Hello,

We supply feed drives to builders of machining centres, who couple or belt the motor to their ball screws. We need an AC servo motor of 3.5 kW with a holding brake, an absolute encoder and a terminal box, 400 a year.

It must give 34 N m continuously at 1,000 rpm and 100 N m for acceleration, and reach 2,000 rpm, on our 200 V three-phase drive. The drive also has 24 V DC for the brake. Vertical slides hang on this motor, so with the power off the shaft must hold 40 N m. After a power cut the position must still be known, without a battery: at least 100,000 steps a turn and 50,000 turns, over SSI at 5 V.

The shaft takes 2,000 N across, 41 mm in front of the mounting face, and 1,000 N along, either way. With both, the bearings should last 10,000 hours at 1,000 rpm.

Our customers' machines fix these sizes: mounting face 180 mm square, four M12 on a 200 circle, tightened from the motor's side; pilot 114.3 h7, 3 high; shaft end 35, reaching 82 from the face, with a 10 x 5 keyway open at the tip and an M12 thread in its end. Power comes from above in one-inch conduit (35 mm hole). The signal connector is an MS3102, shell size 18, ten pins.

There is room for 470 mm behind the mounting face and 210 mm from the shaft's axis on the cable side. The motor may weigh 60 kg and is lifted in by hoist. It works at up to 40 C in coolant splash, with oil on the machine's side of the shaft; we ask for IP54.

We can pay about 1,900 euros each. We take it that you have the usual machining, press, sheet-metal, welding, winding and paint shops, and outside suppliers for castings, forgings, mouldings, extrusions, rubber and electronics.

Regards

# The design

**What the shaft has to carry**

At 1,000 rpm, 34 N m is 3.56 kW, so the rating agrees with itself. The bearings sit 18 and 314.5 mm behind the mounting face. The 2,000 N at 41 mm in front therefore loads the front one with 2,000 x 355.5 / 296.5 = 2,400 N and the rear one with 400 N. Rotor weight adds some 80 N at the front. A spring washer at the rear adds 120 N to the thrust.

The equivalent load on the front bearing is 0.56 x 2,480 + 1.6 x 1,120 = 3.2 kN. A 6208, rated at about 29 kN, lasts roughly 12,400 hours at 1,000 rpm. A 6207 at 25.7 kN would last about 8,600, so I take the 6208. Its 40 bore also passes freely over the 35 shaft end, and the seal can run on the same diameter.

The front bearing takes thrust both ways, between a shoulder and a circlip on the shaft and between the bracket and a clamp ring. The rear 6206 floats in its holder. With the shaft 40 K warmer than the body, the span grows by 12e-6 x 297 x 40 = 0.14 mm, which the washer takes up.

**The stack is the body**

The mounting face gives me 180 mm square. The usual layout is a round or square stator in an aluminium casing. The M12 bolts need channels along the corners, whose bottoms lie 87 mm from the axis; the slots end at 70.5, which leaves a yoke of 16.5. I estimate 6.4 mWb a pole, half of which runs each way through the yoke: 3.2 mWb / (16.5 x 180 mm) = 1.1 T. A casing wall of only 6 mm would cut the yoke to 10.5 and raise this to 1.7 T. It would also add a large casting and a shrink fit to a motor that has to sell at 1,900 euros. So I leave the casing out. The painted sheets are the middle of the body, held between two steel end plates by eight welded bars.

Four of those bars are tapped for the M6 bolts of the front bracket and rear housing. At about 9 kN each and a friction of 0.1, four bolts hold some 300 N m at a joint, against the 100 N m peak.

**Turns, volts and magnets**

I use six poles and 36 slots, with 36 turns a phase over five slot pitches. At 2,000 rpm (100 Hz) this gives 4.44 x 100 x 36 x 0.966 x 0.0064 = 99 V a phase, 171 V between lines. More turns would save current but run out of the 200 V supply. Cold, the motor makes 1.4 N m an ampere. With warm magnets I count on 1.3, so 34 N m takes 26 A and 100 N m takes 77 A. Five wires of 1.2 mm in parallel carry 27 A at 4.8 A/mm2. A phase's 1.04 kg of copper has about 0.085 ohm when hot, so the winding loses 3 x 27² x 0.085 = 186 W. Insulation is class F, and a 130 C switch is laced to the end turns.

The rotor carries 24 arc magnets in four rings. Each ring is turned 2.5 degrees from the last, so together they cover one slot pitch of 10 degrees and smooth the cogging. At 2,000 rpm an 83 g magnet pulls outward with 175 N. That puts 5 MPa into the 0.75 mm glass band, which leaves a running gap of 0.75 mm in the 105 bore. Rotor flux is steady, so plain 2.5 mm sheets do.

**A brake that can't pass the stator**

The brake must hold without power, so springs apply it and a coil lifts it, with 36 W from the drive's 24 V. Nine springs of 1.8 mm wire have a rate of 38 N/mm each and are squeezed by 4.3 mm, which makes about 1,470 N. On two lining faces at 47.5 mm and the least friction of 0.35, that holds 49 N m; when the gap has worn from 0.3 to 0.4 it still holds 48.

The brake could stand behind the rear bearing, in easy reach. There its lining dust and coil heat would share a room with the encoder. I put it in front, inside the rear housing, so the sealed bearing stands between them. At 135 across it doesn't pass the 105 stator bore. It is therefore built and tested as a unit round its own hub, and slides onto the shaft once the rotor is in. The hub is non-magnetic stainless steel, because it turns 0.3 mm inside the coil body and would otherwise lead flux past the air gap.

**The encoder on its own shaft**

Putting the reading head straight on the motor's tail is shorter, but passes the shaft's growth and run-out into it. The 470 mm allowance leaves room for a separate spindle in two 6900 bearings, driven by a bellows coupling. The head is a bought kit with 17 bits a turn and 16 bits of turns, without a battery. Developing our own for 400 a year would not fit the price. A small board turns its signals into RS-422 pairs for the connector.

**How the pieces are made at 400 a year**

- Front bracket, rear housing and encoder housing are sand cast in A356. A pressure die at, say, 40,000 euros would put 100 euros on each housing in the first year. Sand asks for 1 degree of draft and machining stock. In the rear housing, the bores that must run true are turned in one chucking.
- Stator sheets come to 144,000 a year, so a progressive die pays. The rotor sheets are punched too.
- Shafts, rings, bars, hub and encoder lid are turned. Armature, brake plate, end plates and the terminal box's lid are cut by laser; the brake's friction faces are then ground.
- The terminal box is drawn from 1.5 mm sheet, so it has no seams to leak.

Bearings, shaft seal, O-ring, magnets, linings, coupling, terminals and eyebolts are bought.

**Leads, assembly and service**

Three 6 mm2 leads pass through the housing's side and a grommet to a barrier block. Brake and thermal leads go to a small strip above the box's floor. Earth has its own screw into the bare housing.

The rotor goes in with the front bracket. Brake, rear bearing and coupling follow from behind, and then the rear housing. The rear bearing is pressed on with the shaft's tip on the anvil, so no ball takes the force. The encoder comes last: the holder's flange guides it before its shaft meets the coupling, whose rear screw is tightened through a window in the side. The remaining angle is stored in the kit as its zero. A changed encoder needs this again.

**Against the order**

- 34 N m continuous: current and copper loss are worked out; the temperature at 40 C is to be tested.
- 100 N m peak: 77 A by calculation, to be tested.
- 2,000 rpm on 200 V: 171 V at no load, so it is reached, but little voltage is left for torque there. Torque at that speed is to be tested.
- Holding 40 N m: met by calculation, 48 at a worn gap with dry linings. The coil's pull, which I estimate at 1,700 N at that gap, is to be tested.
- Encoder: met, 131,072 steps (100,000 asked) and 65,536 turns (50,000 asked), SSI at 5 V.
- Shaft loads and 10,000 hours: met, about 12,400. Stress at the inner end of the output keyway is about 28 MPa, and 26 in the front circlip's groove, both with the 100 N m peak. Even if a notch makes four times as much, 112 MPa, C45 bears roughly 200 in reversed bending.
- Interfaces: met as drawn. Face 180 square, four 13.5 holes on 200, open to the motor's side; pilot 114.3 h7, 3 high; shaft 35 x 82, keyway 10 x 5 open at the tip, M12 in its end; 35 conduit hole on top; MS3102 size 18, ten pins.
- Length behind the face: met, 419 mm of 470. Reach on the cable side: met, 186 mm of 210, over the lid's screws.
- Mass: met by estimate, about 50 kg of 60. Each of the two M8 eyebolts is rated for 80 kg.
- IP54: to be tested, with drain, conduit and plug fitted. The entry is open, and faces up, until then, so it needs a blanking plug for transport, which isn't in the model yet.
- 1,900 euros: not costed; bought parts, castings and shop hours must be priced before release. The missing casing, sand castings, bought encoder kit and standard bearings serve it.

Two weak spots stay open. Where paint chips off the stack, the sheets' edges will rust, so a paint that withstands the customers' coolant has still to be chosen. The braked shaft can rock about 0.3 degrees from play at the spacers and hub teeth, 0.008 mm on a 10 mm screw. I have to ask the buyer whether the slides allow that; if not, spacers and teeth must fit closer. 
Oil on the linings would lower the holding torque, and a hanging slide could then fall on someone. Oil that passes the shaft seal would gather in front of the bearing and could creep through it to the brake. A 4.2 mm hole therefore drains the room between seal and bearing down through the front bracket. A set screw closes its mouth, and the oil leaves above the screw through a 4 mm hole at 45 degrees, so splash finds no straight way in. With the shaft pointing up, about 1 mm of oil would stay on the bearing, so no slide may hang on a motor mounted that way.

The drive must also test the closed brake once a shift, at 40 N m with the slide's weight counted in and nobody under it. If the shaft then turns by more than its play, the slide is propped and the brake mended before anyone works under it. The buyer hasn't agreed to this test or to the limit on mounting yet, and until that is settled no motor is released for a vertical slide.

design.py (build123d, millimetres) builds the pieces and their assembly, and ends with product, the parts list, where each made piece names the folder of its shop programs. Its other words: bodies: what moves as one, the first standing still; joins: how the copies of a body hold; joints: a tree, each at 0 in the pose drawn; after: joints that move first; stops: copies that meet at the end of a range; springs: their two ends; cables: drawn only; order: each copy with the way it comes from, and how far; show: about six seconds of the product at work; part_of: the larger machine; in_place: wound, tied or threaded where it sits; yearly: how many are made in a year; spec: the ratings, loads, sizes and flows of such a product; drives: what moves each axis. Part 1 of 3:

FILE: design.py
"""AC servo motor, 180 mm frame, 3.5 kW, with holding brake, terminal box and absolute encoder."""

import math

from build123d import *


# Pieces on the motor's axis are drawn along z, which points to the shaft's tip. A station is a z from the flange face.
# Angles about the axis count from the terminal box toward the top. Turned profiles are rows of (diameter, z, chamfer).

# ---- Frame
FRAME = 180
FLAT = 102  # width of each side between its lands
CHANNEL_R, CHANNEL_AT = 25, 112  # corner channels, for a spanner on the mounting bolts
DRAFT, BLEND, CAST_EDGE = 1, 3, 2  # of the castings: degrees, radius in inside corners, radius on edges
STACK_FRONT, STACK_REAR, REAR_FACE = -39, -225, -314
CAVITY_D, HEAD_ROOM_D, HEAD_ROOM_L = 152, 156, 30  # as cast, and as machined round the end turns
SPIGOT_D, SPIGOT_H, SPIGOT_DEPTH, LEAD_IN = 158, 3, 3.5, 0.5
PLAY = 0.07  # off the diameter of a spigot
BAR_CIRCLE, BOLT_ANGLE, BAR_ANGLE = 186, 120, 60
DOWEL_D, DOWEL_L, DOWEL_ANGLE = 4, 12, 240
CLEAR = {2.5: 3.1, 3: 3.4, 4: 4.5, 5: 5.5, 6: 6.6}
PITCH = {2.5: 0.45, 3: 0.5, 4: 0.7, 5: 0.8, 6: 1, 8: 1.25, 12: 1.75}
TAP_DRILL = {2.5: 2.05, 3: 2.5, 4: 3.3, 5: 4.2, 6: 5, 8: 6.8, 12: 10.2}
COUNTERBORE, COUNTERSINK = {3: 6, 5: 9.5, 6: 11}, 11.2
RUN_OUT = 3  # pitches of drilled hole under a blind thread
DOWEL_HOLE, DOWEL_DEPTH = DOWEL_D + 0.3, DOWEL_L / 2 + 1  # the spigots centre, the dowels only clock
LOCK_WASHER_T, SEAL_RING_T = 1.6, 1

# ---- Front bracket; mounting face of the 180 frame: four M12 on a 200 circle, pilot 114.3 h7
FLANGE_T, FLANGE_CORNER, PARTING, PARTING_STEP = 17, 12.5, -5.5, 0.3  # the mould's seam runs round the flange as a small step
MOUNT_CIRCLE, MOUNT_D, MOUNT_SPOT, SPOT_DEPTH = 200, 13.5, 25, 1.5
PILOT_D, PILOT_H = 114.3, 3
PILOT = [(PILOT_D, PILOT_H, 0.5), (PILOT_D, 0)]
FRONT_WALL, FRONT_HUB_D, FRONT_BOLT_SEAT = 12, 104, -8.5
FRONT_BEARING = (40, 80, 18)  # 6208
FRONT_BEARING_AT = -9
FRONT_BEARING_BACK = FRONT_BEARING_AT - FRONT_BEARING[2]
SEAL_OD, SEAL_W, SEAL_AT = 62, 7, 2.5  # its spring side faces the driven machine, whose oil it keeps out
CLAMP_OD, CLAMP_ID, CLAMP_T, CLAMP_SPIGOT, CLAMP_CIRCLE, CLAMP_SEAT = 102, 71, 6, 2, 92, -6
FRONT_HUB_END = FRONT_BEARING_BACK - CLAMP_SPIGOT + 0.25  # the clamp's spigot centres in the bearing's seat, and always meets the bearing first
CLAMP_OUTSIDE = [(FRONT_BEARING[1] - PLAY, CLAMP_T + CLAMP_SPIGOT, 0.3), (FRONT_BEARING[1] - PLAY, CLAMP_T), (CLAMP_OD, CLAMP_T, 0.3), (CLAMP_OD, 0, 0.5)]
CLAMP_INSIDE = [(CLAMP_ID, CLAMP_T + CLAMP_SPIGOT, 0.3), (CLAMP_ID, 0, 0.5)]
FRONT_EYE = (45, -30)  # across, station
FRONT_EYE_SEAT, EYE_SPOT, EYE_THREAD = 89, 17, 15
# The drain runs down from the room between seal and bearing; a set screw M5 closes its mouth, and a slanting outlet above the screw keeps splash out. All but the station and the outlet's diameter are distances below the axis
DRAIN_Z, DRAIN_TOP, DRAIN_BEND, DRAIN_THREAD_END, DRAIN_SCREW, DRAIN_OUTLET = -6, 33, 75, 81, 89, 4
FRONT_BORE = [(SEAL_OD, PILOT_H, 0.8), (SEAL_OD, SEAL_AT - SEAL_W), (56, SEAL_AT - SEAL_W), (56, FRONT_BEARING_AT + 2.5), (CLAMP_ID, FRONT_BEARING_AT + 2.5),
              (CLAMP_ID, FRONT_BEARING_AT), (FRONT_BEARING[1], FRONT_BEARING_AT), (FRONT_BEARING[1], FRONT_HUB_END, 0.5)]

# ---- Stator
SHEET = 0.5
END_PLATE_T, END_PLATE_BORE, WELD_CHAMFER_D = 3, 150, 12.5
END_PLATE_SPIGOT = [(SPIGOT_D - PLAY, END_PLATE_T + SPIGOT_H, LEAD_IN), (SPIGOT_D - PLAY, END_PLATE_T)]
CORE_FRONT, CORE_REAR = STACK_FRONT - END_PLATE_T, STACK_REAR + END_PLATE_T
CORE_L = CORE_FRONT - CORE_REAR
SHEETS = round(CORE_L / SHEET)
STATOR_BORE, SLOTS, POLES, LAND_R = 105, 36, 6, 2.5
TOOTH, SLOT_MOUTH, SLOT_TOP, SLOT_BOTTOM, SLOT_R = 4.6, 2.6, 54.3, 70.5, 2
BAR_D, BAR_HOLE, BAR_L, BAR_THREAD, BAR_CHAMFER = 10, 10.1, STACK_FRONT - STACK_REAR, 22, 0.8
LINER_T, LINER_CUFF, WEDGE_T, SLOT_PLAY = 0.3, 3, 1, 0.05
COPPER_INSET = SLOT_PLAY + LINER_T
COIL_SPAN, COIL_NECK, COIL_END = 5, 11, 24  # slots; from the core to the end turns and to their tips
PHASE_BANDS = {"U": (55.5, 60.8, 15), "V": (61.5, 66.8, 35), "W": (67.5, 72.8, -5)}  # radii of the end turns, first slot's angle
BAND_BULGE, PAPER_T, WRAP_T = 0.1, 0.4, 0.5  # aramid paper parts the phases' end turns, and glass tape wraps them
WRAP_WINDOWS = [(-45, 55), (45, 50)]  # first angle and arc of the gaps in the rear wrap's top: for thermal switch and leads, and for the star link
THERMAL_SIZE, THERMAL_R, THERMAL_ANGLE = (7, 18, 3.5), 69, -35

# ---- Rotor
ROTOR_D, ROTOR_HOLE, ROTOR_HOLE_CIRCLE = 90, 10, 68
ROTOR_SHEET = 2.5  # the flux in the rotor is steady, so thick plain sheets do; a maker may rather punch them from the stator sheets' middles
ROTOR_COUNT = round(CORE_L / ROTOR_SHEET)
CORE_SEAT, CORE_PRESS, CORE_BORE = 45, 0.07, 45.15
CORE_KEY, CORE_KEYWAY_FLOOR = (8, 7, 90), 19  # two keys DIN 6885 B, end to end
MAGNET_T, MAGNET_ARC, MAGNET_RINGS, MAGNET_SKEW, MAGNET_CHAMFER, BAND_T = 6, 50, 4, 2.5, 0.6, 0.75
RING_L, MAGNET_L = CORE_L / MAGNET_RINGS, 44.5
RIB_H, RIB_PLAY, PUNCH_R = 2, 0.1, 0.5  # each magnet lies between two ribs of the sheets
# A sheet has two key notches, each a little off a pole. On the one or the other, face up or face down, it gives the skews of the four rings; a small hole tells which.
KEY_NOTCHES, ROTOR_MARK = (0.5 * MAGNET_SKEW, 180 + 1.5 * MAGNET_SKEW), (3, 30, 25)  # the hole's diameter, radius and angle
BALANCE_D, BALANCE_T = 102, 5
# The strip's thickness strays, so each ring is stacked to a gauge until it is longer than its magnets; the seat runs on by a sheet a ring, and the rear plate is shrunk on where the core ends
CORE_SEAT_END = CORE_REAR - BALANCE_T - MAGNET_RINGS * ROTOR_SHEET
BALANCE_OUTSIDE = [(BALANCE_D, BALANCE_T, 0.5), (BALANCE_D, 0, 0.5)]
BALANCE_BORE = [(CORE_SEAT, BALANCE_T, 0.8), (CORE_SEAT, 0, 0.8)]

# ---- Brake
BRAKE_SEAT, BRAKE_D, BRAKE_BORE, BRAKE_BODY_L, BRAKE_RECESS = -299, 135, 50, 25, 2
BRAKE_COIL_ID, BRAKE_COIL_OD, BRAKE_COIL_L = 72, 108, 17
BRAKE_BACK = BRAKE_BODY_L - BRAKE_COIL_L  # it is tapped for four screws that come from outside the rear housing
BRAKE_CIRCLE, SPACER_ANGLE, BRAKE_MOUNT_ANGLE = 122, 45, 60
BRAKE_THREAD, BRAKE_LEAD_D, BRAKE_LEAD_Z, BRAKE_LEAD_MOUTH = 10, 5, 12, 6.5
SPRINGS, SPRING_D, SPRING_WIRE, SPRING_COILS, SPRING_FREE, SPRING_POCKET, SPRING_DEPTH = 9, 9.5, 1.8, 6, 23.6, 10, 19
AIR_GAP, ARMATURE_T, BRAKE_PLATE_T, BRAKE_PLATE_BORE = 0.3, 7.6, 4.8, 72
ARMATURE_BORE = BRAKE_BORE + 2  # it covers the inner pole
FRICTION_OD, FRICTION_ID, LINING_T, WEB_T, FRICTION_RELIEF = 110, 80, 1.5, 4, 0.5  # a lining is bonded to each side of the disc's web
FRICTION_T = WEB_T + 2 * LINING_T
SPACER_NOTCH, SPACER_POCKET, SPACER_CHAMFER = 9, 3, 0.3  # the spacers stand in pockets as wide as the armature's notches
SPACER_D, SPACER_L = SPACER_NOTCH - 0.1, SPACER_POCKET + AIR_GAP + ARMATURE_T + FRICTION_T
NOTCH_END = BRAKE_CIRCLE / 2 - 0.5  # the centre of a notch's round end: only its flanks touch the spacer
SPRING_FITTED = SPRING_DEPTH + AIR_GAP
POLE_FACE = BRAKE_SEAT + BRAKE_BODY_L
MODULE, TEETH, BACKLASH = 3, 20, 0.1
FRICTION_BORE = MODULE * (TEETH - 1)
DISC_OUTSIDE = [(FRICTION_ID - 0.2, FRICTION_T - FRICTION_RELIEF, 0.3), (FRICTION_ID - 0.2, LINING_T + WEB_T), (FRICTION_OD, LINING_T + WEB_T),
                (FRICTION_OD, LINING_T), (FRICTION_ID - 0.2, LINING_T), (FRICTION_ID - 0.2, FRICTION_RELIEF, 0.3)]
DISC_INSIDE = [(FRICTION_BORE, FRICTION_T - FRICTION_RELIEF, 0.8), (FRICTION_BORE, FRICTION_RELIEF, 0.8)]
# The hub's neck runs through the body's bore with 0.3 all round, and so centres the disc while the brake is screwed together; the hub is non-magnetic, so that it leads no flux round the air gap
HUB_FRONT, HUB_REAR, HUB_BORE, HUB_NECK_D, HUB_TEETH_L = -248, BRAKE_SEAT, 35, BRAKE_BORE - 0.6, 17
HUB_L = HUB_FRONT - HUB_REAR
HUB_NECK_L = HUB_L - HUB_TEETH_L
KEY_W, KEY_H, KEY_DEPTH, HUB_KEY_L, HUB_KEY_DEPTH = 10, 8, 5, 32, 3.3  # DIN 6885 for a 35 shaft
HUB_KEY_AT = HUB_FRONT - 1 - HUB_KEY_L / 2
BRAKE_BODY_OUTSIDE = [(BRAKE_D - PLAY, BRAKE_BODY_L, 0.5), (BRAKE_D - PLAY, 0, 0.8)]
BRAKE_BODY_BORE = [(BRAKE_BORE, BRAKE_BODY_L, 0.5), (BRAKE_BORE, 0, 0.5)]
HUB_OUTSIDE = [(MODULE * (TEETH + 2), HUB_L, 1), (MODULE * (TEETH + 2), HUB_NECK_L, 1), (HUB_NECK_D, HUB_NECK_L), (HUB_NECK_D, 0, 0.5)]
HUB_INSIDE = [(HUB_BORE, HUB_L, 0.8), (HUB_BORE, 0, 0.8)]

# ---- Rear housing and bearing holder
REAR_L = STACK_REAR - REAR_FACE
EYE_PAD_L, EYE_PAD_TOP, REAR_EYE = 23, 63, (-77, -237.5)
BOX_PAD_W, BOX_PAD_TOP = 80, 102
REAR_BEARING = (30, 62, 16)  # 6206
REAR_BEARING_AT = -306.5  # it leaves room for a puller between it and the brake
REAR_BEARING_BACK = REAR_BEARING_AT - REAR_BEARING[2]
WAVE_OD, WAVE_ID, WAVE_T, WAVE_H = 61.6, 52.3, 0.7, 2.8  # as fitted
HOLDER_D, HOLDER_L, HOLDER_FLANGE_D, HOLDER_T, HOLDER_BORE, HOLDER_CIRCLE, HOLDER_SEAT = 74, 12, 116, 15, 44, 92, -7  # its flange guides the encoder before the coupling is met
FLOATING_SEAT = REAR_BEARING[1] + 0.02  # G6: the bearing slides as the shaft warms
HOLDER_FLOOR = REAR_BEARING_BACK - WAVE_H - REAR_FACE
HOLDER_OUTSIDE = [(HOLDER_D - PLAY, HOLDER_L, 1), (HOLDER_D - PLAY, 0), (HOLDER_FLANGE_D - PLAY, 0, 0.3), (HOLDER_FLANGE_D - PLAY, -HOLDER_T, 1)]
HOLDER_INSIDE = [(FLOATING_SEAT, HOLDER_L, 1), (FLOATING_SEAT, HOLDER_FLOOR), (HOLDER_BORE, HOLDER_FLOOR, 0.5), (HOLDER_BORE, -HOLDER_T, 0.5)]
REAR_THREAD, REAR_FLOOR = 10, BRAKE_SEAT - STACK_REAR
REAR_MOUTH = [(SPIGOT_D, 0, LEAD_IN), (SPIGOT_D, -SPIGOT_DEPTH), (HEAD_ROOM_D, -SPIGOT_DEPTH), (HEAD_ROOM_D, -HEAD_ROOM_L), (HEAD_ROOM_D - 8, -HEAD_ROOM_L - 4)]
REAR_BORE = [(BRAKE_D, REAR_FLOOR + BRAKE_RECESS, 0.5), (BRAKE_D, REAR_FLOOR), (HOLDER_D, REAR_FLOOR, 0.5), (HOLDER_D, -REAR_L, 0.8)]

# ---- Shaft; its end is 35 with a DIN 6885 keyway 10 x 5, open at the tip
SHAFT_D, SHAFT_TIP, KEYWAY_END, KEYWAY_ANGLE = 35, 82, 10, 110
COLLAR_D, SHOULDER_D, STUB_D, STUB_START, STUB_END, STUB_FLAT = 54, 48, 12, -327, -340, 0.5
CIRCLIPS = {40: (1.75, 37.5, 6, 4.4, 2.5, 5.6), 35: (1.5, 33, 5.6, 3.9, 2.5, 5), 30: (1.5, 28.6, 5, 3.5, 2, 4.2), 10: (1, 9.6, 3.3, 1.8, 1.5, 2.4)}  # DIN 471: thickness, groove, lug, back, hole, gap
GROOVE_PLAY, BALLS, SLIP = 0.1, 9, 0.02
FRONT_SEAT, REAR_SEAT, HUB_SEAT = FRONT_BEARING[0] + 0.015, REAR_BEARING[0] + 0.012, HUB_BORE - 0.03  # bearings m5
SHAFT_GROOVES = [(FRONT_BEARING[0], FRONT_BEARING_AT, 1), (HUB_BORE, HUB_REAR, -1), (REAR_BEARING[0], REAR_BEARING_BACK, -1)]  # size, face that it holds, way
SHAFT_FRONT = [(SHAFT_D, SHAFT_TIP, 1.5), (SHAFT_D, PILOT_H + 2), (FRONT_BEARING[0] - 3.2, PILOT_H + 2), (FRONT_SEAT, PILOT_H - 0.5), (FRONT_SEAT, FRONT_BEARING_BACK),
               (SHOULDER_D, FRONT_BEARING_BACK, 0.3), (SHOULDER_D, CORE_FRONT + BALANCE_T + 4), (COLLAR_D, CORE_FRONT + BALANCE_T + 4, 0.5)]
SHAFT_REAR = [(STUB_D - SLIP, STUB_END, 0.5), (STUB_D - SLIP, STUB_START), (REAR_SEAT, STUB_START, 1), (REAR_SEAT, REAR_BEARING_AT), (HUB_SEAT, REAR_BEARING_AT, 0.5),
              (HUB_SEAT, HUB_FRONT), (CORE_SEAT - 1, HUB_FRONT, 0.5), (CORE_SEAT - 1, CORE_SEAT_END - 2), (CORE_SEAT + CORE_PRESS, CORE_SEAT_END),
              (CORE_SEAT + CORE_PRESS, CORE_FRONT + BALANCE_T), (COLLAR_D, CORE_FRONT + BALANCE_T, 0.3)]
CENTRE_D = 6  # the tail's 60 degree centre
TIP_THREAD, TIP_THREAD_L, TIP_DRILL_L, TIP_BORE, TIP_BORE_L, TIP_CONE = 12, 28, 37, 13, 9.5, 18.1  # tapped centre DIN 332-D M12, to draw a hub on and keep it there
# Keyways on +x: floor, width, and the stations of their ends
KEYWAYS = {"output": (SHAFT_D / 2 - KEY_DEPTH, KEY_W, KEYWAY_END, SHAFT_TIP + KEY_W),
           "core": (CORE_KEYWAY_FLOOR, CORE_KEY[0], CORE_REAR - CORE_KEY[0] / 2, CORE_FRONT + CORE_KEY[0] / 2),
           "brake hub": (HUB_BORE / 2 - KEY_DEPTH, KEY_W, HUB_KEY_AT - HUB_KEY_L / 2, HUB_KEY_AT + HUB_KEY_L / 2)}

# ---- Terminal box; z leaves the motor, x runs to the shaft's tip, y points down
BOX, BOX_H, BOX_T, BOX_CORNER, BOX_EDGE, BOX_FLARE, BOX_RIM = 104, 76, 1.5, 15, 11, 3, 5
BOX_AT = -275.5
ENTRY_D, ENTRY_Z = 35, 45  # for a one-inch conduit fitting
# The box's floor lies on the bare pad, metal on metal, and its gasket in a groove round all the holes, so no screw clamps through rubber
BOX_GASKET_X, BOX_GASKET_SIZE, BOX_GASKET_R = 2.5, (72, 71), 7  # its middle line
BOX_GASKET_W, BOX_GASKET_T, BOX_GROOVE_W, BOX_GROOVE_DEPTH = 3, 2, 4.5, 1.6
LID_GASKET_T, LID_GASKET_W, LID_GAP = 3, 3.5, 2  # the lid lands on the lugs, and its foam is squeezed by a third on the flat of the rim
LEAD_HOLE, GROMMET_HOLE, LEAD_HOLE_X = 26, 20, 21.5
BOX_SCREWS = [(x, side * y) for x, y in ((-26, 27), (30, 18)) for side in (-1, 1)]
# The supply's three lugs and the earth's each have 38 or more from their screw to the wall, for a lug of 22 and its wire's bend
BLOCK_X, BLOCK_W, BLOCK_L, BLOCK_DECK, BLOCK_H, BLOCK_PITCH, BLOCK_ROW, BLOCK_FOOT, BLOCK_FIX = -6, 26, 56, 22, 30, 13, 6, 6, 24.5
EARTH_AT = (10, -27.5)  # on a bare spot of the floor
# The strip stands on two posts, above the block, and its free mouths face the cable entry
STRIP_AT, STRIP_POST, STRIP_PITCH, STRIP_W, STRIP_H, STRIP_TUBE, STRIP_BORE, STRIP_ROW = (17, 28), 30, 8, 16.5, 13, 4.4, 2.8, 4.2
PAD_HOLES = {5: [*BOX_SCREWS, EARTH_AT], 4: [(BLOCK_X, side * BLOCK_FIX) for side in (-1, 1)], 2.5: [(STRIP_AT[0] + side * STRIP_PITCH, STRIP_AT[1]) for side in (-1, 1)]}
PAD_THREAD = 10
LUG_T, LUG_L, LUG_LEG, LUG_REACH, LUG_HOLE, LUG_PITCH = 2, 56, 20, 14, 8, 44
CLINCH_D, CLINCH_H, CLINCH_HOLE, CLINCH_SHANK = 7.9, 2, 5.4, 0.9  # self-clinching nut M4
LID_SCREW_X = BOX / 2 - BOX_T - LUG_HOLE
LID_AT = BOX_H + LID_GAP

# ---- Encoder; z = 0 on the motor's rear face, x through the side block
ENCODER_ANGLE = 20
ENC_FLANGE_D, ENC_FLANGE_T, ENC_CIRCLE, FLUTE_R, ENC_SEAT, ENC_SPOT = 145, 15, 134, 4.7, -14.5, 9.2
BARREL_D, BARREL_END_D, BARREL_END = 128.6, 120, -91
SIDE_W, SIDE_FRONT, SIDE_STEP, SIDE_HIGH, SIDE_LOW, SIDE_CHAMFER = 47, -29, -52, 82, 70, 2
SOCKET_Z, SOCKET_HOLE, SOCKET_FLANGE, SOCKET_FIX = -73.5, 25, 35, 27  # MS3102 shell size 18
WINDOW_Z, WINDOW_D, COVER_SIZE, COVER_FIX, COVER_T = -39.5, 12, (20, 43), (13, 35), 1
THIN_GASKET, SQUEEZE, SIDE_THREAD = 0.5, 0.85, 8
ENC_LID_D, ENC_LID_END_D, ENC_LID_L, ENC_LID_EDGE = 116, 114.4, 14, 2
ENC_LID_BORE, ENC_LID_WALL, ENC_PILOT_D, ENC_PILOT_L, ENC_LID_CIRCLE, ENC_LID_SEAT = 92, 3, 96, 2.5, 106, -10
ENC_LID_AT = BARREL_END - SQUEEZE * THIN_GASKET
FRONT_ROOM_D, ENC_WALL_FRONT, REAR_ROOM_D, ENC_WALL_REAR, RIB_R = 112, -47, 109, -54, 5.5
ENC_HUB_D, ENC_HUB_FRONT, ENC_HUB_REAR, ENC_LIP_D, KIT_SEAT_D = 34, -44, -68, 19, 54
ENC_DOWEL_ANGLE = 180
ENC_BEARING, ENC_BEARING_AT, ENC_SPACER_L, ENC_SHOULDER_D = (10, 22, 6), -48.5, 5.5, 13  # 6900
ENC_WAVE = (21.7, 17, 0.3, 1.5)  # outside, bore, thickness, height as fitted
ENC_BEARING_BACK = ENC_BEARING_AT - 2 * ENC_BEARING[2] - ENC_SPACER_L
BORE_CLIP_T, BORE_CLIP_GROOVE, BORE_CLIP_AT = 1, 23, ENC_BEARING_AT + ENC_WAVE[3]  # DIN 472 22 x 1
ORING_CORD, ORING_RECESS_D, ORING_RECESS = 2, 121.2, 1.55
ENC_REGISTER = [(ORING_RECESS_D, 0), (ORING_RECESS_D, -ORING_RECESS), (HOLDER_FLANGE_D, -ORING_RECESS, 0.3), (HOLDER_FLANGE_D, -HOLDER_T - 1), (FRONT_ROOM_D - 4, -HOLDER_T - 1)]
ENC_BORE = [(ENC_BEARING[1], ENC_HUB_FRONT, 0.5), (ENC_BEARING[1], ENC_BEARING_BACK), (ENC_LIP_D, ENC_BEARING_BACK), (ENC_LIP_D, ENC_HUB_REAR)]
LABEL_Z, LABEL_ANGLE, LABEL_ARC, LABEL_T = (-85.5, -26.5), 60, 25, 0.15
# Its works
COUPLING_D, COUPLING_L, COUPLING_FRONT, COUPLING_HUB = 25, 29, -13, 8
# The measuring head is a bought, calibrated kit: its pilot sits in the bore of the housing's lip, and its hub on a flat of the shaft
KIT_D, KIT_L, KIT_CIRCLE, KIT_EAR, KIT_FOOT, KIT_PILOT_L, KIT_WIRES_X = 38, 20, 46, 7, 3, 1.5, -9
KIT_HUB_D, KIT_HUB_L, KIT_BORE, KIT_BORE_L, KIT_HUB_AT = 14, 14, 8, 12, ENC_HUB_REAR - 1
POST_SEAT, POST_SPOT, POST_CIRCLE, POST_ANGLE, POST_L, POST_THREAD = ENC_WALL_REAR + 1, 8, 82, 60, 40, 6
BOARD_D, BOARD_T, BOARD_HOLE, BOARD_FLAT, BOARD_BORE = 90, 1.6, 3.2, 37, 30
LOGIC_AT = POST_SEAT - POST_L
ENC_SHAFT_TIP, ENC_SHAFT_END, ENC_SHAFT_TAPER, ENC_FLAT_L = COUPLING_FRONT - COUPLING_L + COUPLING_HUB, KIT_HUB_AT - KIT_BORE_L + 1, 2, 9
ENC_JOURNAL = ENC_BEARING[0] + 0.01  # m5, ground
ENC_SHAFT_FRONT = [(ENC_BEARING[0] - 1.5 * ENC_SHAFT_TAPER, ENC_SHAFT_TIP), (ENC_BEARING[0] - SLIP, ENC_SHAFT_TIP - ENC_SHAFT_TAPER), (ENC_BEARING[0] - SLIP, ENC_BEARING_AT + 0.8),
                   (ENC_JOURNAL, ENC_BEARING_AT + 0.3), (ENC_JOURNAL, ENC_BEARING_BACK), (ENC_SHOULDER_D, ENC_BEARING_BACK, 0.2)]
ENC_SHAFT_REAR = [(KIT_BORE - SLIP, ENC_SHAFT_END, 0.5), (KIT_BORE - SLIP, KIT_HUB_AT), (ENC_SHOULDER_D, KIT_HUB_AT, 0.2)]
# Flats on +x, for the coupling's set screw and the kit's hub: face, and the station where each begins
ENC_FLATS = [(ENC_BEARING[0] / 2 - STUB_FLAT, ENC_SHAFT_TIP - ENC_FLAT_L), (KIT_BORE / 2 - STUB_FLAT, ENC_SHAFT_END)]
ENC_SPACER_BORE = ENC_BEARING[0] + 0.2
ENC_SPACER_OUTSIDE = [(ENC_SHOULDER_D, ENC_SPACER_L, 0.2), (ENC_SHOULDER_D, 0, 0.2)]
SIGNAL_PLUG_AT, KIT_PLUG_AT = (24, 0), (-24, 0)  # on the board's part side, which faces the lid: x and y, seen from there
PLUG_PINS = 2.45  # from the middle of a side-entry socket back to its pins

# ---- Eyebolts
EYE_OD, EYE_ID, EYE_CENTRE, EYE_COLLAR, EYE_SHANK, EYE_SADDLE = 33, 20, 20, 16, 13, 11

UP, DOWN = (Align.CENTER, Align.CENTER, Align.MIN), (Align.CENTER, Align.CENTER, Align.MAX)
TAPER = math.tan(math.radians(DRAFT))


def polar(r, angle):
    return r * math.cos(math.radians(angle)), r * math.sin(math.radians(angle))


def circle_of(d, count, start=0):
    return [polar(d / 2, start + 360 * k / count) for k in range(count)]


def chamfered(rows):
    """The corners (diameter, z) of a closed turned profile, with its chamfers cut."""
    out = []
    for before, row, after in zip([rows[-1], *rows], rows, [*rows[1:], rows[0]]):
        if len(row) == 2:
            out.append(row)
            continue
        for other in (before, after):
            dr, dz = (other[0] - row[0]) / 2, other[1] - row[1]
            out.append((row[0] + 2 * row[2] * dr / math.hypot(dr, dz), row[1] + row[2] * dz / math.hypot(dr, dz)))
    return out


def profile(rows, rounds=()):
    """Half section for a revolve about z; rounds: (diameter, z, radius) of corners that are filleted."""
    with BuildSketch(Plane.XZ) as section:
        with BuildLine():
            Polyline(*[(d / 2, z) for d, z in chamfered(rows)], close=True)
        make_face()
        for d, z, radius in rounds:
            fillet(section.vertices().sort_by_distance((d / 2, z, 0))[0], radius)
    return section.sketch


def bore_profile(rows):
    """All that lies inside a bore; its mouths are chamfered outward."""
    first, last = rows[0], rows[-1]
    corners = chamfered([(first[0] + 10, first[1]), *rows, (last[0] + 10, last[1])])
    return profile([(0, first[1]), *corners[1:-1], (0, last[1])])


def drill_depth(d, thread):
    return thread + RUN_OUT * PITCH[d]


def tapped(d, thread):
    """A blind tapped hole into -z: the thread at its major diameter, then the tap drill with its point."""
    core, deep = TAP_DRILL[d], drill_depth(d, thread)
    with BuildPart() as hole:
        revolve(profile([(0, 0), (d, 0), (d, -thread), (core, -thread), (core, -deep), (0, -deep - 0.3 * core)]), Axis.Z)
    return hole.part


def facing(origin, way):
    return Plane(origin, z_dir=way).location


def drafted(outline, start, end):
    """An outline pulled from the station start to the station end, narrowing by the draft."""
    with BuildPart() as prism:
        extrude(outline, abs(end - start), dir=(0, 0, end - start))
        draft(prism.faces().filter_by(Axis.Z, reverse=True), Plane((0, 0, start), z_dir=(0, 0, end - start)), DRAFT)
    return prism.part


def frame_outline(z=0, inset=0):
    """The body's section: a square with a channel between two lands at each corner."""
    across_lands = (FRAME + FLAT) / math.sqrt(2) - 2 * inset
    with BuildSketch(Plane.XY.offset(z)) as outline:
        Rectangle(FRAME - 2 * inset, FRAME - 2 * inset)
        Rectangle(across_lands, across_lands, rotation=45, mode=Mode.INTERSECT)
        with PolarLocations(CHANNEL_AT, 4, 45):
            Circle(CHANNEL_R + inset, mode=Mode.SUBTRACT)
    return outline.sketch


def flange_outline(z, inset=0):
    with BuildSketch(Plane.XY.offset(z)) as outline:
        Rectangle(FRAME - 2 * inset, FRAME - 2 * inset)
        chamfer(outline.vertices(), FLANGE_CORNER)
    return outline.sketch


def stack_outline():
    with BuildSketch() as outline:
        add(frame_outline())
        fillet(outline.vertices(), LAND_R)
    return outline.sketch


def slot_width(r):
    half = math.pi / SLOTS
    return 2 * r * math.tan(half) - TOOTH / math.cos(half)


def slot_outline(top, inset=0, bottom=SLOT_BOTTOM):
    """One slot on +x between parallel teeth, from the radius top outward. What lies in it (inset) follows the liner's creases across the round corners."""
    with BuildSketch() as slot:
        Polygon(*[(r, side * (slot_width(r) / 2 - inset)) for r, side in ((top, -1), (bottom - inset, -1), (bottom - inset, 1), (top, 1))], align=None)
        if bottom == SLOT_BOTTOM:
            (chamfer if inset else fillet)(slot.vertices().group_by(Axis.X)[-1], SLOT_R - 0.6 * inset)
    return slot.sketch


def slot_punch():
    with BuildSketch() as slot:
        add(slot_outline(SLOT_TOP))
        lip, mouth, half = STATOR_BORE / 2 + 0.9, SLOT_MOUTH / 2, slot_width(SLOT_TOP) / 2
        Polygon((lip - 2.5, -mouth), (lip, -mouth), (SLOT_TOP, -half), (SLOT_TOP, half), (lip, mouth), (lip - 2.5, mouth), align=None)
    return slot.sketch


def rotor_bore():
    """The rotor sheet's bore, with its two key notches."""
    with BuildSketch() as bore:
        Circle(CORE_BORE / 2)
        for angle in KEY_NOTCHES:
            with PolarLocations(CORE_KEYWAY_FLOOR - PUNCH_R, 1, angle):
                RectangleRounded(CORE_KEY[1] + 2 * PUNCH_R, CORE_KEY[0] + 0.1, PUNCH_R, align=(Align.MIN, Align.CENTER))
    return bore.sketch


def tooth_outline(root, tip, thicker, crown=0):
    """Involute teeth of the brake hub between two radii; a tooth stands on +x, and crown rounds its tip."""
    pitch = MODULE * TEETH / 2
    base = pitch * math.cos(math.radians(20))
    involute = lambda r: math.sqrt(max((r / base) ** 2 - 1, 0)) - math.acos(min(base / r, 1))
    half = lambda r: math.degrees((math.pi * MODULE / 2 + thicker) / (2 * pitch) + involute(pitch) - involute(r))
    with BuildSketch() as teeth:
        with BuildLine():
            for k in range(TEETH):
                mid, start = 360 * k / TEETH, max(root, base)
                for side in (-1, 1):
                    ThreePointArc(*[polar(r, mid + side * half(r)) for r in (start, (start + tip) / 2, tip)])
                    if root < base:
                        Line(polar(root, mid + side * half(root)), polar(base, mid + side * half(base)))
                ThreePointArc(polar(tip, mid - half(tip)), polar(tip + crown, mid), polar(tip, mid + half(tip)))
                ThreePointArc(polar(root, mid + half(root)), polar(root, mid + 180 / TEETH), polar(root, mid + 360 / TEETH - half(root)))
        make_face()
    return teeth.sketch


def rounded_square(side, radius, z=0):
    with BuildSketch(Plane.XY.offset(z)) as square:
        RectangleRounded(side, side, radius)
    return square.sketch


def gasket_frame(width):
    """A frame on the middle line of the terminal box's gasket."""
    with BuildSketch() as frame:
        with Locations((BOX_GASKET_X, 0)):
            RectangleRounded(BOX_GASKET_SIZE[0] + width, BOX_GASKET_SIZE[1] + width, BOX_GASKET_R + width / 2)
            RectangleRounded(BOX_GASKET_SIZE[0] - width, BOX_GASKET_SIZE[1] - width, BOX_GASKET_R - width / 2, mode=Mode.SUBTRACT)
    return frame.sketch


BOLTS, BARS = circle_of(BAR_CIRCLE, 4, BOLT_ANGLE), circle_of(BAR_CIRCLE, 4, BAR_ANGLE)
DOWEL_AT = polar(BAR_CIRCLE / 2, DOWEL_ANGLE)
MOUNT_HOLES, CLAMP_SCREWS, HOLDER_SCREWS = circle_of(MOUNT_CIRCLE, 4, 45), circle_of(CLAMP_CIRCLE, 4, 45), circle_of(HOLDER_CIRCLE, 4, 15)
SPACERS, BRAKE_MOUNTS = circle_of(BRAKE_CIRCLE, 3, SPACER_ANGLE), circle_of(HOLDER_CIRCLE, 4, BRAKE_MOUNT_ANGLE)
SPRING_PLACES = [place for k, place in enumerate(circle_of(BRAKE_CIRCLE, SPRINGS + 3, SPACER_ANGLE)) if k % 4]
ENC_SCREWS, ENC_LID_SCREWS, POST_PLACES = circle_of(ENC_CIRCLE, 4, 45), circle_of(ENC_LID_CIRCLE, 4, 45), circle_of(POST_CIRCLE, 3, POST_ANGLE)
ENC_TAPS = circle_of(ENC_CIRCLE, 4, 45 + ENCODER_ANGLE)
ENC_DOWEL, ENC_DOWEL_SEAT = polar(ENC_CIRCLE / 2, ENC_DOWEL_ANGLE), polar(ENC_CIRCLE / 2, ENC_DOWEL_ANGLE + ENCODER_ANGLE)
KIT_SCREWS = circle_of(KIT_CIRCLE, 2, 90)
SOCKET_SCREWS = [(y * SOCKET_FIX / 2, SOCKET_Z + z * SOCKET_FIX / 2) for y in (-1, 1) for z in (-1, 1)]
SOCKET_PINS = sorted(circle_of(15, 8, 10) + circle_of(6, 2, 70), key=lambda pin: pin[1])
COVER_SCREWS = [(y * COVER_FIX[1] / 2, WINDOW_Z + z * COVER_FIX[0] / 2) for y in (-1, 1) for z in (-1, 1)]
LID_SCREWS = [(x * LID_SCREW_X, y * LUG_PITCH / 2) for x in (-1, 1) for y in (-1, 1)]


# ======== Housings

def front_casting(stock=0):
    """The front bracket's cast form, with stock on the faces that are machined."""
    floor, mouth, hub, lean = -FRONT_WALL - stock, STACK_FRONT - stock, FRONT_HUB_END - stock, 4 * TAPER * bool(stock)
    with BuildSketch(Plane.XY.offset(-FLANGE_T)) as neck:
        add(frame_outline(0, PARTING_STEP + (PARTING + FLANGE_T) * TAPER))
        fillet([corner for corner in neck.vertices() if max(abs(corner.X), abs(corner.Y)) < FRAME / 2 - 2], CAST_EDGE)
    with BuildPart() as casting:
        add(drafted(flange_outline(PARTING), PARTING, stock))
        add(drafted(flange_outline(PARTING, PARTING_STEP), PARTING, -FLANGE_T))
        add(drafted(neck.sketch, -FLANGE_T, mouth))
        # the channels blend into the flange's ears, whose edges are rounded
        ears = lambda: casting.edges().filter_by_position(Axis.Z, -FLANGE_T - 0.01, -FLANGE_T + 0.01)
        fillet([edge for edge in ears() if edge.is_interior], BLEND)
        fillet([edge for edge in ears() if edge.center().length > MOUNT_CIRCLE / 2 + 8], CAST_EDGE)
        wall, boss = (lambda z: HEAD_ROOM_D - 2 * stock - lean * (z - mouth)), (lambda z: FRONT_HUB_D + 1.2 * stock + lean * (z - hub))
        revolve(profile([(wall(mouth), mouth), (wall(floor), floor), (boss(floor), floor), (boss(hub), hub), (0, hub), (0, mouth)],
                        [(wall(floor), floor, BLEND), (boss(floor), floor, BLEND)]), Axis.Z, mode=Mode.SUBTRACT)
    return casting.part


def make_front_bracket():
    with BuildPart() as bracket:
        add(front_casting())
        revolve(profile([(0, PILOT_H), *PILOT, (0, 0)]), Axis.Z)
        revolve(bore_profile(FRONT_BORE), Axis.Z, mode=Mode.SUBTRACT)
        revolve(bore_profile([(CAVITY_D - 4, STACK_FRONT + SPIGOT_DEPTH), (SPIGOT_D, STACK_FRONT + SPIGOT_DEPTH), (SPIGOT_D, STACK_FRONT, LEAD_IN)]), Axis.Z, mode=Mode.SUBTRACT)
        with Locations(*MOUNT_HOLES):
            Cylinder(MOUNT_D / 2, FLANGE_T, align=DOWN, mode=Mode.SUBTRACT)
            with Locations((0, 0, SPOT_DEPTH - FLANGE_T)):
                Cylinder(MOUNT_SPOT / 2, SPOT_DEPTH + BLEND, align=DOWN, mode=Mode.SUBTRACT)
        with Locations(*BOLTS):
            CounterBoreHole(CLEAR[6] / 2, COUNTERBORE[6] / 2, -FRONT_BOLT_SEAT)
        with Locations(*[(x, y, PILOT_H) for x, y in CLAMP_SCREWS]):
            CounterBoreHole(CLEAR[5] / 2, COUNTERBORE[5] / 2, PILOT_H - CLAMP_SEAT)
        with Locations((*DOWEL_AT, STACK_FRONT)):
            Cylinder(DOWEL_HOLE / 2, DOWEL_DEPTH, align=UP, mode=Mode.SUBTRACT)
        for start, d, aside in ((DRAIN_TOP, TAP_DRILL[5], 0), (DRAIN_THREAD_END, 5, 0), (DRAIN_BEND, DRAIN_OUTLET, 1)):
            with Locations(facing((0, -start, DRAIN_Z), (aside, -1, 0))):
                Cylinder(d / 2, FRAME / 2, align=UP, mode=Mode.SUBTRACT)
        with Locations(facing((FRONT_EYE[0], FRONT_EYE_SEAT, FRONT_EYE[1]), (0, 1, 0))):
            Cylinder(EYE_SPOT / 2, 2, align=UP, mode=Mode.SUBTRACT)
            add(tapped(8, EYE_THREAD), mode=Mode.SUBTRACT)
    return bracket.part


def rear_casting(stock=0):
    """The rear housing's cast form; z = 0 is its face on the stack."""
    floor, back, grow = REAR_FLOOR + BRAKE_RECESS, -REAR_L - stock, stock * TAPER
    with BuildSketch(Plane.XY.offset(stock)) as eye_pad:
        with Locations((-FRAME / 2 - grow, EYE_PAD_TOP + 0.5 + grow)):
            Rectangle(34, 22, align=(Align.MIN, Align.MAX))
    with BuildPart() as casting:
        add(drafted(frame_outline(stock, -grow), stock, back))
        # an eyebolt pad in each channel, so that the motor can hang any way up
        with PolarLocations(0, 4):
            add(drafted(eye_pad.sketch, stock, -EYE_PAD_L))
        # the terminal box's pad
        with BuildSketch(Plane.YZ.offset(CAVITY_D / 2 + 4)):
            Polygon(*[(side * (BOX_PAD_W / 2 + (z + REAR_L) * TAPER), z) for side, z in ((-1, back), (1, back), (1, stock), (-1, stock))], align=None)
        extrude(amount=BOX_PAD_TOP - CAVITY_D / 2 - 4 + 2 * stock)
        if stock:
            split(bisect_by=Plane((BOX_PAD_TOP + stock, 0, back), z_dir=(1, 0, -TAPER)), keep=Keep.BOTTOM)
        # lands and pads are rounded, all but the edges of the faces that are machined, and the pads blend into the sides
        as_cast = lambda: [edge for edge in casting.edges() if back + 1 < edge.center().Z < stock - 1 and edge.center().X < BOX_PAD_TOP - 1]
        fillet([edge for edge in as_cast() if not edge.is_interior], CAST_EDGE)
        roots = [edge for edge in as_cast() if abs(edge.center().Z + EYE_PAD_L) < 0.01 or abs(edge.center().Y) < BOX_PAD_W / 2 + 2]
        fillet([edge for edge in roots if edge.length > 10 and edge.is_interior], BLEND)
        wall = lambda z: CAVITY_D + 3 * TAPER * z
        revolve(profile([(0, stock), (wall(stock), stock), (wall(floor), floor), (0, floor)], [(wall(floor), floor, 3)]), Axis.Z, mode=Mode.SUBTRACT)
    return casting.part


def make_rear_housing():
    with BuildPart() as housing:
        add(rear_casting())
        revolve(bore_profile(REAR_MOUTH), Axis.Z, mode=Mode.SUBTRACT)
        revolve(bore_profile(REAR_BORE), Axis.Z, mode=Mode.SUBTRACT)
        with Locations(*BOLTS):
            Hole(CLEAR[6] / 2)
        with Locations(*BRAKE_MOUNTS):
            Hole(CLEAR[5] / 2)
        with Locations(DOWEL_AT):
            Cylinder(DOWEL_HOLE / 2, DOWEL_DEPTH, align=DOWN, mode=Mode.SUBTRACT)
        with Locations((*ENC_DOWEL_SEAT, -REAR_L)):
            Cylinder(DOWEL_D / 2, DOWEL_L / 2, align=UP, mode=Mode.SUBTRACT)
        with Locations(*[facing((x, y, -REAR_L), (0, 0, -1)) for x, y in HOLDER_SCREWS + ENC_TAPS]):
            add(tapped(5, REAR_THREAD), mode=Mode.SUBTRACT)
        with Locations(facing((REAR_EYE[0], EYE_PAD_TOP, REAR_EYE[1] - STACK_REAR), (0, 1, 0))):
            Cylinder(EYE_SPOT / 2, 1, align=UP, mode=Mode.SUBTRACT)
            add(tapped(8, EYE_THREAD), mode=Mode.SUBTRACT)
        pad = Plane((BOX_PAD_TOP, 0, BOX_AT - STACK_REAR), x_dir=(0, 0, 1), z_dir=(1, 0, 0))
        with BuildSketch(pad):
            add(gasket_frame(BOX_GROOVE_W))
        extrude(amount=-BOX_GROOVE_DEPTH, mode=Mode.SUBTRACT)
        with Locations(pad):
            with Locations((LEAD_HOLE_X, 0)):
                Cylinder(LEAD_HOLE / 2, BOX_PAD_TOP - BRAKE_D / 2, align=DOWN, mode=Mode.SUBTRACT)
            for d, places in PAD_HOLES.items():
                with Locations(*places):
                    add(tapped(d, PAD_THREAD), mode=Mode.SUBTRACT)
    return housing.part


def make_bearing_clamp():
    with BuildPart() as clamp:
        revolve(profile(CLAMP_OUTSIDE + CLAMP_INSIDE[::-1]), Axis.Z)
        with Locations(*CLAMP_SCREWS):
            Hole(5 / 2)
    return clamp.part


def make_bearing_holder():
    with BuildPart() as holder:
        revolve(profile(HOLDER_OUTSIDE + HOLDER_INSIDE[::-1]), Axis.Z)
        with Locations(*[facing((x, y, -HOLDER_T), (0, 0, -1)) for x, y in HOLDER_SCREWS + BRAKE_MOUNTS]):
            CounterBoreHole(CLEAR[5] / 2, COUNTERBORE[5] / 2, HOLDER_T + HOLDER_SEAT)
    return holder.part


# ======== Stator

def make_stator_lamination():
    with BuildPart() as lamination:
        with BuildSketch():
            add(stack_outline())
            Circle(STATOR_BORE / 2, mode=Mode.SUBTRACT)
            with PolarLocations(0, SLOTS, 180 / SLOTS):
                add(slot_punch(), mode=Mode.SUBTRACT)
            with Locations(*BOLTS, *BARS):
                Circle(BAR_HOLE / 2, mode=Mode.SUBTRACT)
        extrude(amount=SHEET)
    return lamination.part


def make_end_plate():
    with BuildPart() as plate:
        extrude(stack_outline(), END_PLATE_T)
        revolve(profile([(0, END_PLATE_T + SPIGOT_H), *END_PLATE_SPIGOT, (0, END_PLATE_T)]), Axis.Z)
        Hole(END_PLATE_BORE / 2)
        with Locations(*[(x, y, END_PLATE_T) for x, y in BOLTS + BARS]):
            CounterSinkHole(BAR_HOLE / 2, WELD_CHAMFER_D / 2, counter_sink_angle=90)
    return plate.part


def plain_bar():
    """The chamfers take the weld."""
    with BuildPart() as bar:
        Cylinder(BAR_D / 2, BAR_L, align=UP)
        chamfer(bar.edges().filter_by(GeomType.CIRCLE), BAR_CHAMFER)
    return bar.part


def make_bolt_bar():
    with BuildPart() as bar:
        add(plain_bar())
        with Locations(facing((0, 0, 0), (0, 0, -1)), (0, 0, BAR_L)):
            add(tapped(6, BAR_THREAD), mode=Mode.SUBTRACT)
    return bar.part


def make_stack_bar():
    with BuildPart() as bar:
        add(plain_bar())
        with Locations(facing((0, 0, 0), (0, 0, -1)), (0, 0, BAR_L)):
            Cylinder(DOWEL_D / 2, DOWEL_L / 2, align=DOWN, mode=Mode.SUBTRACT)
    return bar.part


def make_slot_liners():
    with BuildPart() as liners:
        with BuildSketch(Plane.XY.offset(-LINER_CUFF)):
            with PolarLocations(0, SLOTS, 180 / SLOTS):
                add(slot_outline(SLOT_TOP + WEDGE_T, SLOT_PLAY))
                add(slot_outline(SLOT_TOP, COPPER_INSET), mode=Mode.SUBTRACT)
        extrude(amount=CORE_L + 2 * LINER_CUFF)
    return liners.part


def make_slot_wedges():
    with BuildPart() as wedges:
        with BuildSketch(Plane.XY.offset(-LINER_CUFF)):
            with PolarLocations(0, SLOTS, 180 / SLOTS):
                add(slot_outline(SLOT_TOP, SLOT_PLAY, SLOT_TOP + WEDGE_T + SLOT_PLAY))
        extrude(amount=CORE_L + 2 * LINER_CUFF)
    return wedges.part


def make_winding(phase):
    """Six coils in series; the end turns of the three phases lie one outside the other. z = 0 is the core's middle."""
    inner, outer, first = PHASE_BANDS[phase]
    cuff, neck, tip = (CORE_L / 2 + z for z in (LINER_CUFF + 0.5, COIL_NECK, COIL_END))
    span, side = 360 * COIL_SPAN / SLOTS, 2.4
    with BuildPart() as leg:
        extrude(slot_outline(SLOT_TOP + WEDGE_T, COPPER_INSET), cuff, both=True)
        with BuildSketch(Plane.XZ):
            stem = [(SLOT_TOP + WEDGE_T, cuff), (SLOT_BOTTOM - COPPER_INSET, cuff), (outer, neck - 0.5), (outer, neck + 3), (inner, neck + 3), (inner, neck - 0.5)]
            Polygon(*stem, align=None)
            mirror(about=Plane.XZ)
        extrude(amount=2.1, both=True)
    with BuildPart() as turns:
        with BuildSketch(Plane.XZ.rotated((0, 0, -side))):
            with Locations(*[((inner + outer) / 2, way * (neck + tip) / 2) for way in (-1, 1)]):
                RectangleRounded(outer - inner + 2 * BAND_BULGE, tip - neck, 2)
        revolve(axis=Axis.Z, revolution_arc=span + 2 * side)
        with PolarLocations(0, 2, 0, 2 * span):
            add(leg.part)
    with BuildPart() as winding:
        with PolarLocations(0, POLES, first):
            add(turns.part)
        # the links from coil to coil
        with BuildSketch(Plane.XZ.rotated((0, 0, first + span))):
            with Locations(((inner + outer) / 2, 4 - tip)):
                Rectangle(2.4, 2.4)
        revolve(axis=Axis.Z, revolution_arc=360 - 2 * span)
    return winding.part


def make_phase_papers():
    """The papers between U and V and between V and W at one end; z = 0 is the core's end."""
    with BuildPart() as papers:
        with BuildSketch(Plane.XZ):
            with Locations(*[((PHASE_BANDS[a][1] + PHASE_BANDS[b][0]) / 2, COIL_END) for a, b in ("UV", "VW")]):
                Rectangle(PAPER_T, COIL_END - COIL_NECK + 0.5, align=(Align.CENTER, Align.MAX))
        revolve(axis=Axis.Z)
    return papers.part

def make_coil_wrap(windows=()):
    """The tape over the inside, the tips and the outside of the end turns; z = 0 is the core's end."""
    inner, outer, foot = PHASE_BANDS["U"][0] - BAND_BULGE - SLOT_PLAY, PHASE_BANDS["W"][1] + BAND_BULGE + SLOT_PLAY, LINER_CUFF + 0.5
    with BuildPart() as wrap:
        with BuildSketch(Plane.XZ) as section:
            with Locations(((inner + outer) / 2, foot)):
                Rectangle(outer - inner + 2 * WRAP_T, COIL_END + SLOT_PLAY + WRAP_T - foot, align=(Align.CENTER, Align.MIN))
                fillet(section.vertices().group_by(Axis.Y)[-1], 1.5 + WRAP_T)
                RectangleRounded(outer - inner, 2 * (COIL_END + SLOT_PLAY - foot), 1.5, mode=Mode.SUBTRACT)
        revolve(axis=Axis.Z)
        for first, arc in windows:
            with BuildSketch(Plane.XZ.rotated((0, 0, -first - arc))):
                with Locations((inner - 1, COIL_END - 1)):
                    Rectangle(outer - inner + 2, 2, align=Align.MIN)
            revolve(axis=Axis.Z, revolution_arc=arc, mode=Mode.SUBTRACT)
    return wrap.part


def make_thermal_switch():
    with BuildPart() as switch:
        Box(*THERMAL_SIZE, align=DOWN)
        fillet(switch.edges().filter_by(Axis.Y), 1.2)
    return switch.part


# ======== Rotor

def groove(size, face, way):
    """The section of a DIN 471 groove beside the face that its circlip holds."""
    t, floor = CIRCLIPS[size][:2]
    far = face + way * (t + GROOVE_PLAY)
    return profile([(floor, face), (size + 1, face), (size + 1, far), (floor, far)])


def make_shaft():
    cone = lambda d: d / 2 / math.tan(math.radians(30))
    core = TAP_DRILL[TIP_THREAD]
    centre = [(0, TIP_DRILL_L + 0.3 * core), (core, TIP_DRILL_L), (core, TIP_THREAD_L), (TIP_THREAD, TIP_THREAD_L), (TIP_THREAD, TIP_BORE_L + 0.3 * (TIP_BORE - TIP_THREAD)),
              (TIP_BORE, TIP_BORE_L), (TIP_BORE, cone(TIP_CONE - TIP_BORE)), (TIP_CONE, 0)]
    with BuildPart() as shaft:
        revolve(profile([*[(d, SHAFT_TIP - depth) for d, depth in centre], *SHAFT_FRONT, *SHAFT_REAR[::-1], (CENTRE_D, STUB_END), (0, STUB_END + cone(CENTRE_D))]), Axis.Z)
        for size, face, way in SHAFT_GROOVES:
            revolve(groove(size, face, way), Axis.Z, mode=Mode.SUBTRACT)
        for floor, width, start, end in KEYWAYS.values():
            with BuildSketch(Plane.YZ.offset(floor)):
                with Locations((0, (start + end) / 2)):
                    SlotOverall(end - start, width, rotation=90)
            extrude(amount=KEY_H, mode=Mode.SUBTRACT)
        # flat for the coupling's set screw
        with Locations((STUB_D / 2 - STUB_FLAT, 0, STUB_END)):
            Box(STUB_D, STUB_D, STUB_D, align=(Align.MIN, Align.CENTER, Align.MIN), mode=Mode.SUBTRACT)
    return shaft.part


def make_rotor_lamination():
    r = ROTOR_D / 2
    with BuildPart() as lamination:
        with BuildSketch() as sheet:
            Circle(r + RIB_H)
            with PolarLocations(0, POLES):
                half = MAGNET_ARC / 2 + math.degrees(RIB_PLAY / r)
                Polygon((0, 0), polar(ROTOR_D, -half), polar(ROTOR_D, half), align=None, mode=Mode.SUBTRACT)
            Circle(r)
            fillet([corner for corner in sheet.vertices() if abs(corner.Y) > 1], PUNCH_R)
            add(rotor_bore(), mode=Mode.SUBTRACT)
            with PolarLocations(ROTOR_HOLE_CIRCLE / 2, POLES):
                Circle(ROTOR_HOLE / 2, mode=Mode.SUBTRACT)
            with Locations(polar(*ROTOR_MARK[1:])):
                Circle(ROTOR_MARK[0] / 2, mode=Mode.SUBTRACT)
        extrude(amount=ROTOR_SHEET)
    return lamination.part


def make_balance_plate():
    with BuildPart() as plate:
        revolve(profile(BALANCE_OUTSIDE + BALANCE_BORE[::-1]), Axis.Z)
    return plate.part


def make_magnet():
    with BuildPart() as magnet:
        with BuildSketch(Plane.XZ.rotated((0, 0, -MAGNET_ARC / 2))):
            with Locations((ROTOR_D / 2 + 0.03, (RING_L - MAGNET_L) / 2)):
                Rectangle(MAGNET_T - 0.03, MAGNET_L, align=Align.MIN)
        revolve(axis=Axis.Z, revolution_arc=MAGNET_ARC)
        chamfer(magnet.edges().filter_by(Axis.Z), MAGNET_CHAMFER)
    return magnet.part


def tube(outer, inner, length):
    with BuildPart() as part:
        Cylinder(outer / 2, length, align=UP)
        Hole(inner / 2)
    return part.part


def make_rotor_band():
    return tube(ROTOR_D + 2 * (MAGNET_T + BAND_T), ROTOR_D + 2 * MAGNET_T, CORE_L)


# ======== Brake

def make_brake_body():
    with BuildPart() as body:
        revolve(profile(BRAKE_BODY_OUTSIDE + BRAKE_BODY_BORE[::-1]), Axis.Z)
        with BuildSketch(Plane.XY.offset(BRAKE_BODY_L)):
            Circle(BRAKE_COIL_OD / 2)
            Circle(BRAKE_COIL_ID / 2, mode=Mode.SUBTRACT)
        extrude(amount=-BRAKE_COIL_L, mode=Mode.SUBTRACT)
        with Locations((0, 0, BRAKE_BODY_L)):
            with Locations(*SPRING_PLACES):
                Hole(SPRING_POCKET / 2, SPRING_DEPTH)
            with Locations(*SPACERS):
                Hole(SPACER_NOTCH / 2, SPACER_POCKET)
                with Locations((0, 0, -SPACER_POCKET)):
                    add(tapped(5, BRAKE_THREAD), mode=Mode.SUBTRACT)
            with Locations(*BRAKE_MOUNTS):
                Hole(5 / 2)
        with Locations(facing((BRAKE_D / 2, 0, BRAKE_LEAD_Z), (1, 0, 0))):
            CounterSinkHole(BRAKE_LEAD_D / 2, BRAKE_LEAD_MOUTH / 2, (BRAKE_D - BRAKE_COIL_OD) / 2 + 1, 90)
    return body.part


def make_brake_coil():
    return tube(BRAKE_COIL_OD - 0.4, BRAKE_COIL_ID + 0.4, BRAKE_COIL_L - 1)


def make_brake_spring():
    return tube(SPRING_D, SPRING_D - 2 * SPRING_WIRE, SPRING_FITTED)


def make_brake_spacer():
    with BuildPart() as spacer:
        add(tube(SPACER_D, CLEAR[5], SPACER_L))
        chamfer(spacer.edges().filter_by(GeomType.CIRCLE).group_by(SortBy.RADIUS)[-1], SPACER_CHAMFER)
    return spacer.part


def armature_outline(notch):
    with BuildSketch() as outline:
        Circle(BRAKE_D / 2)
        Circle(ARMATURE_BORE / 2, mode=Mode.SUBTRACT)
        with PolarLocations(NOTCH_END + notch, 3, SPACER_ANGLE):
            SlotOverall(3 * notch, notch, mode=Mode.SUBTRACT)
    return outline.sketch


def make_armature():
    with BuildPart() as armature:
        extrude(armature_outline(SPACER_NOTCH), ARMATURE_T)
    return armature.part


def make_brake_plate():
    with BuildPart() as plate:
        add(tube(BRAKE_D, BRAKE_PLATE_BORE, BRAKE_PLATE_T))
        with Locations(*[(x, y, BRAKE_PLATE_T) for x, y in SPACERS]):
            CounterSinkHole(CLEAR[5] / 2, COUNTERSINK / 2, counter_sink_angle=90)
    return plate.part


def friction_teeth():
    return tooth_outline(FRICTION_BORE / 2, MODULE * (TEETH / 2 + 1), 0, 0.6)


def make_friction_disc():
    with BuildPart() as disc:
        revolve(profile(DISC_OUTSIDE + DISC_INSIDE[::-1]), Axis.Z)
        extrude(friction_teeth(), FRICTION_T, dir=(0, 0, 1), mode=Mode.SUBTRACT)
    return disc.part


def make_brake_hub():
    with BuildPart() as hub:
        revolve(profile(HUB_OUTSIDE + HUB_INSIDE[::-1]), Axis.Z)
        extrude(tooth_outline(MODULE * (TEETH / 2 - 1.25), MODULE * (TEETH / 2 + 1) + 0.1, -BACKLASH), HUB_L, dir=(0, 0, 1), mode=Mode.INTERSECT)
        Box(HUB_BORE / 2 + HUB_KEY_DEPTH, KEY_W, HUB_L, align=(Align.MIN, Align.CENTER, Align.MIN), mode=Mode.SUBTRACT)
    return hub.part


# ======== Terminal box

def box_form(inset):
    """The drawn box's outside (inset 0) or its inside (inset BOX_T), under a slab that begins at the rim."""
    rim = BOX_H - BOX_T + inset
    with BuildPart() as form:
        extrude(rounded_square(BOX - 2 * inset, BOX_CORNER - inset, inset), rim - inset)
        fillet(form.faces().sort_by(Axis.Z)[0].edges(), BOX_EDGE - inset)
        extrude(rounded_square(3 * BOX, BOX_CORNER, rim), 20)
        fillet([e for e in form.edges().filter_by_position(Axis.Z, rim - 0.01, rim + 0.01) if e.center().length < math.hypot(BOX, rim)], BOX_FLARE + inset)
    return form.part


def rim_outline():
    return rounded_square(BOX + 2 * BOX_RIM, BOX_CORNER + BOX_RIM)


def floor_holes():
    with BuildSketch() as holes:
        for d, places in PAD_HOLES.items():
            with Locations(*places):
                Circle(CLEAR[d] / 2)
    return holes.sketch


def make_terminal_box():
    with BuildPart() as box:
        add(box_form(0))
        add(box_form(BOX_T), mode=Mode.SUBTRACT)
        extrude(rim_outline(), BOX_H, mode=Mode.INTERSECT)
        extrude(floor_holes(), BOX_T, mode=Mode.SUBTRACT)
        with Locations((LEAD_HOLE_X, 0)):
            Cylinder(GROMMET_HOLE / 2, BOX_T, align=UP, mode=Mode.SUBTRACT)
        with Locations(facing((0, -BOX / 2, ENTRY_Z), (0, 1, 0))):
            Cylinder(ENTRY_D / 2, BOX_T, align=UP, mode=Mode.SUBTRACT)
    return box.part


def make_lid_lug():
    """An angle: its top on z = 0, its back on x = 0."""
    with BuildPart() as lug:
        with BuildSketch(Plane.XZ) as angle:
            Rectangle(LUG_REACH, LUG_T, align=Align.MAX)
            Rectangle(LUG_T, LUG_LEG, align=Align.MAX)
            fillet(angle.vertices().sort_by_distance((0, 0, 0))[0], 2 * LUG_T)
            fillet(angle.vertices().sort_by_distance((-LUG_T, -LUG_T, 0))[0], LUG_T)
        extrude(amount=LUG_L / 2, both=True)
        with Locations((-LUG_HOLE, -LUG_PITCH / 2), (-LUG_HOLE, LUG_PITCH / 2)):
            Hole(CLINCH_HOLE / 2)
    return lug.part


def make_box_lid():
    with BuildPart() as lid:
        extrude(rim_outline(), BOX_T)
        with Locations(*LID_SCREWS):
            Hole(CLEAR[4] / 2)
    return lid.part


def make_lid_gasket():
    with BuildPart() as gasket:
        with BuildSketch():
            add(rim_outline())
            offset(amount=-LID_GASKET_W, mode=Mode.SUBTRACT)
        extrude(amount=LID_GASKET_T)
    return gasket.part


def make_box_gasket():
    with BuildPart() as gasket:
        extrude(gasket_frame(BOX_GASKET_W), BOX_GASKET_T)
    return gasket.part


# ======== Encoder

def barrel_d(z):
    return BARREL_D + (BARREL_END_D - BARREL_D) * (z + ENC_FLANGE_T) / (BARREL_END + ENC_FLANGE_T)


def side_outline(z, top):
    with BuildSketch(Plane.XY.offset(z)) as outline:
        with Locations((40, 0)):
            Rectangle(top - 40, SIDE_W + 2 * (z - SIDE_FRONT) * TAPER, align=(Align.MIN, Align.CENTER))
    return outline.sketch
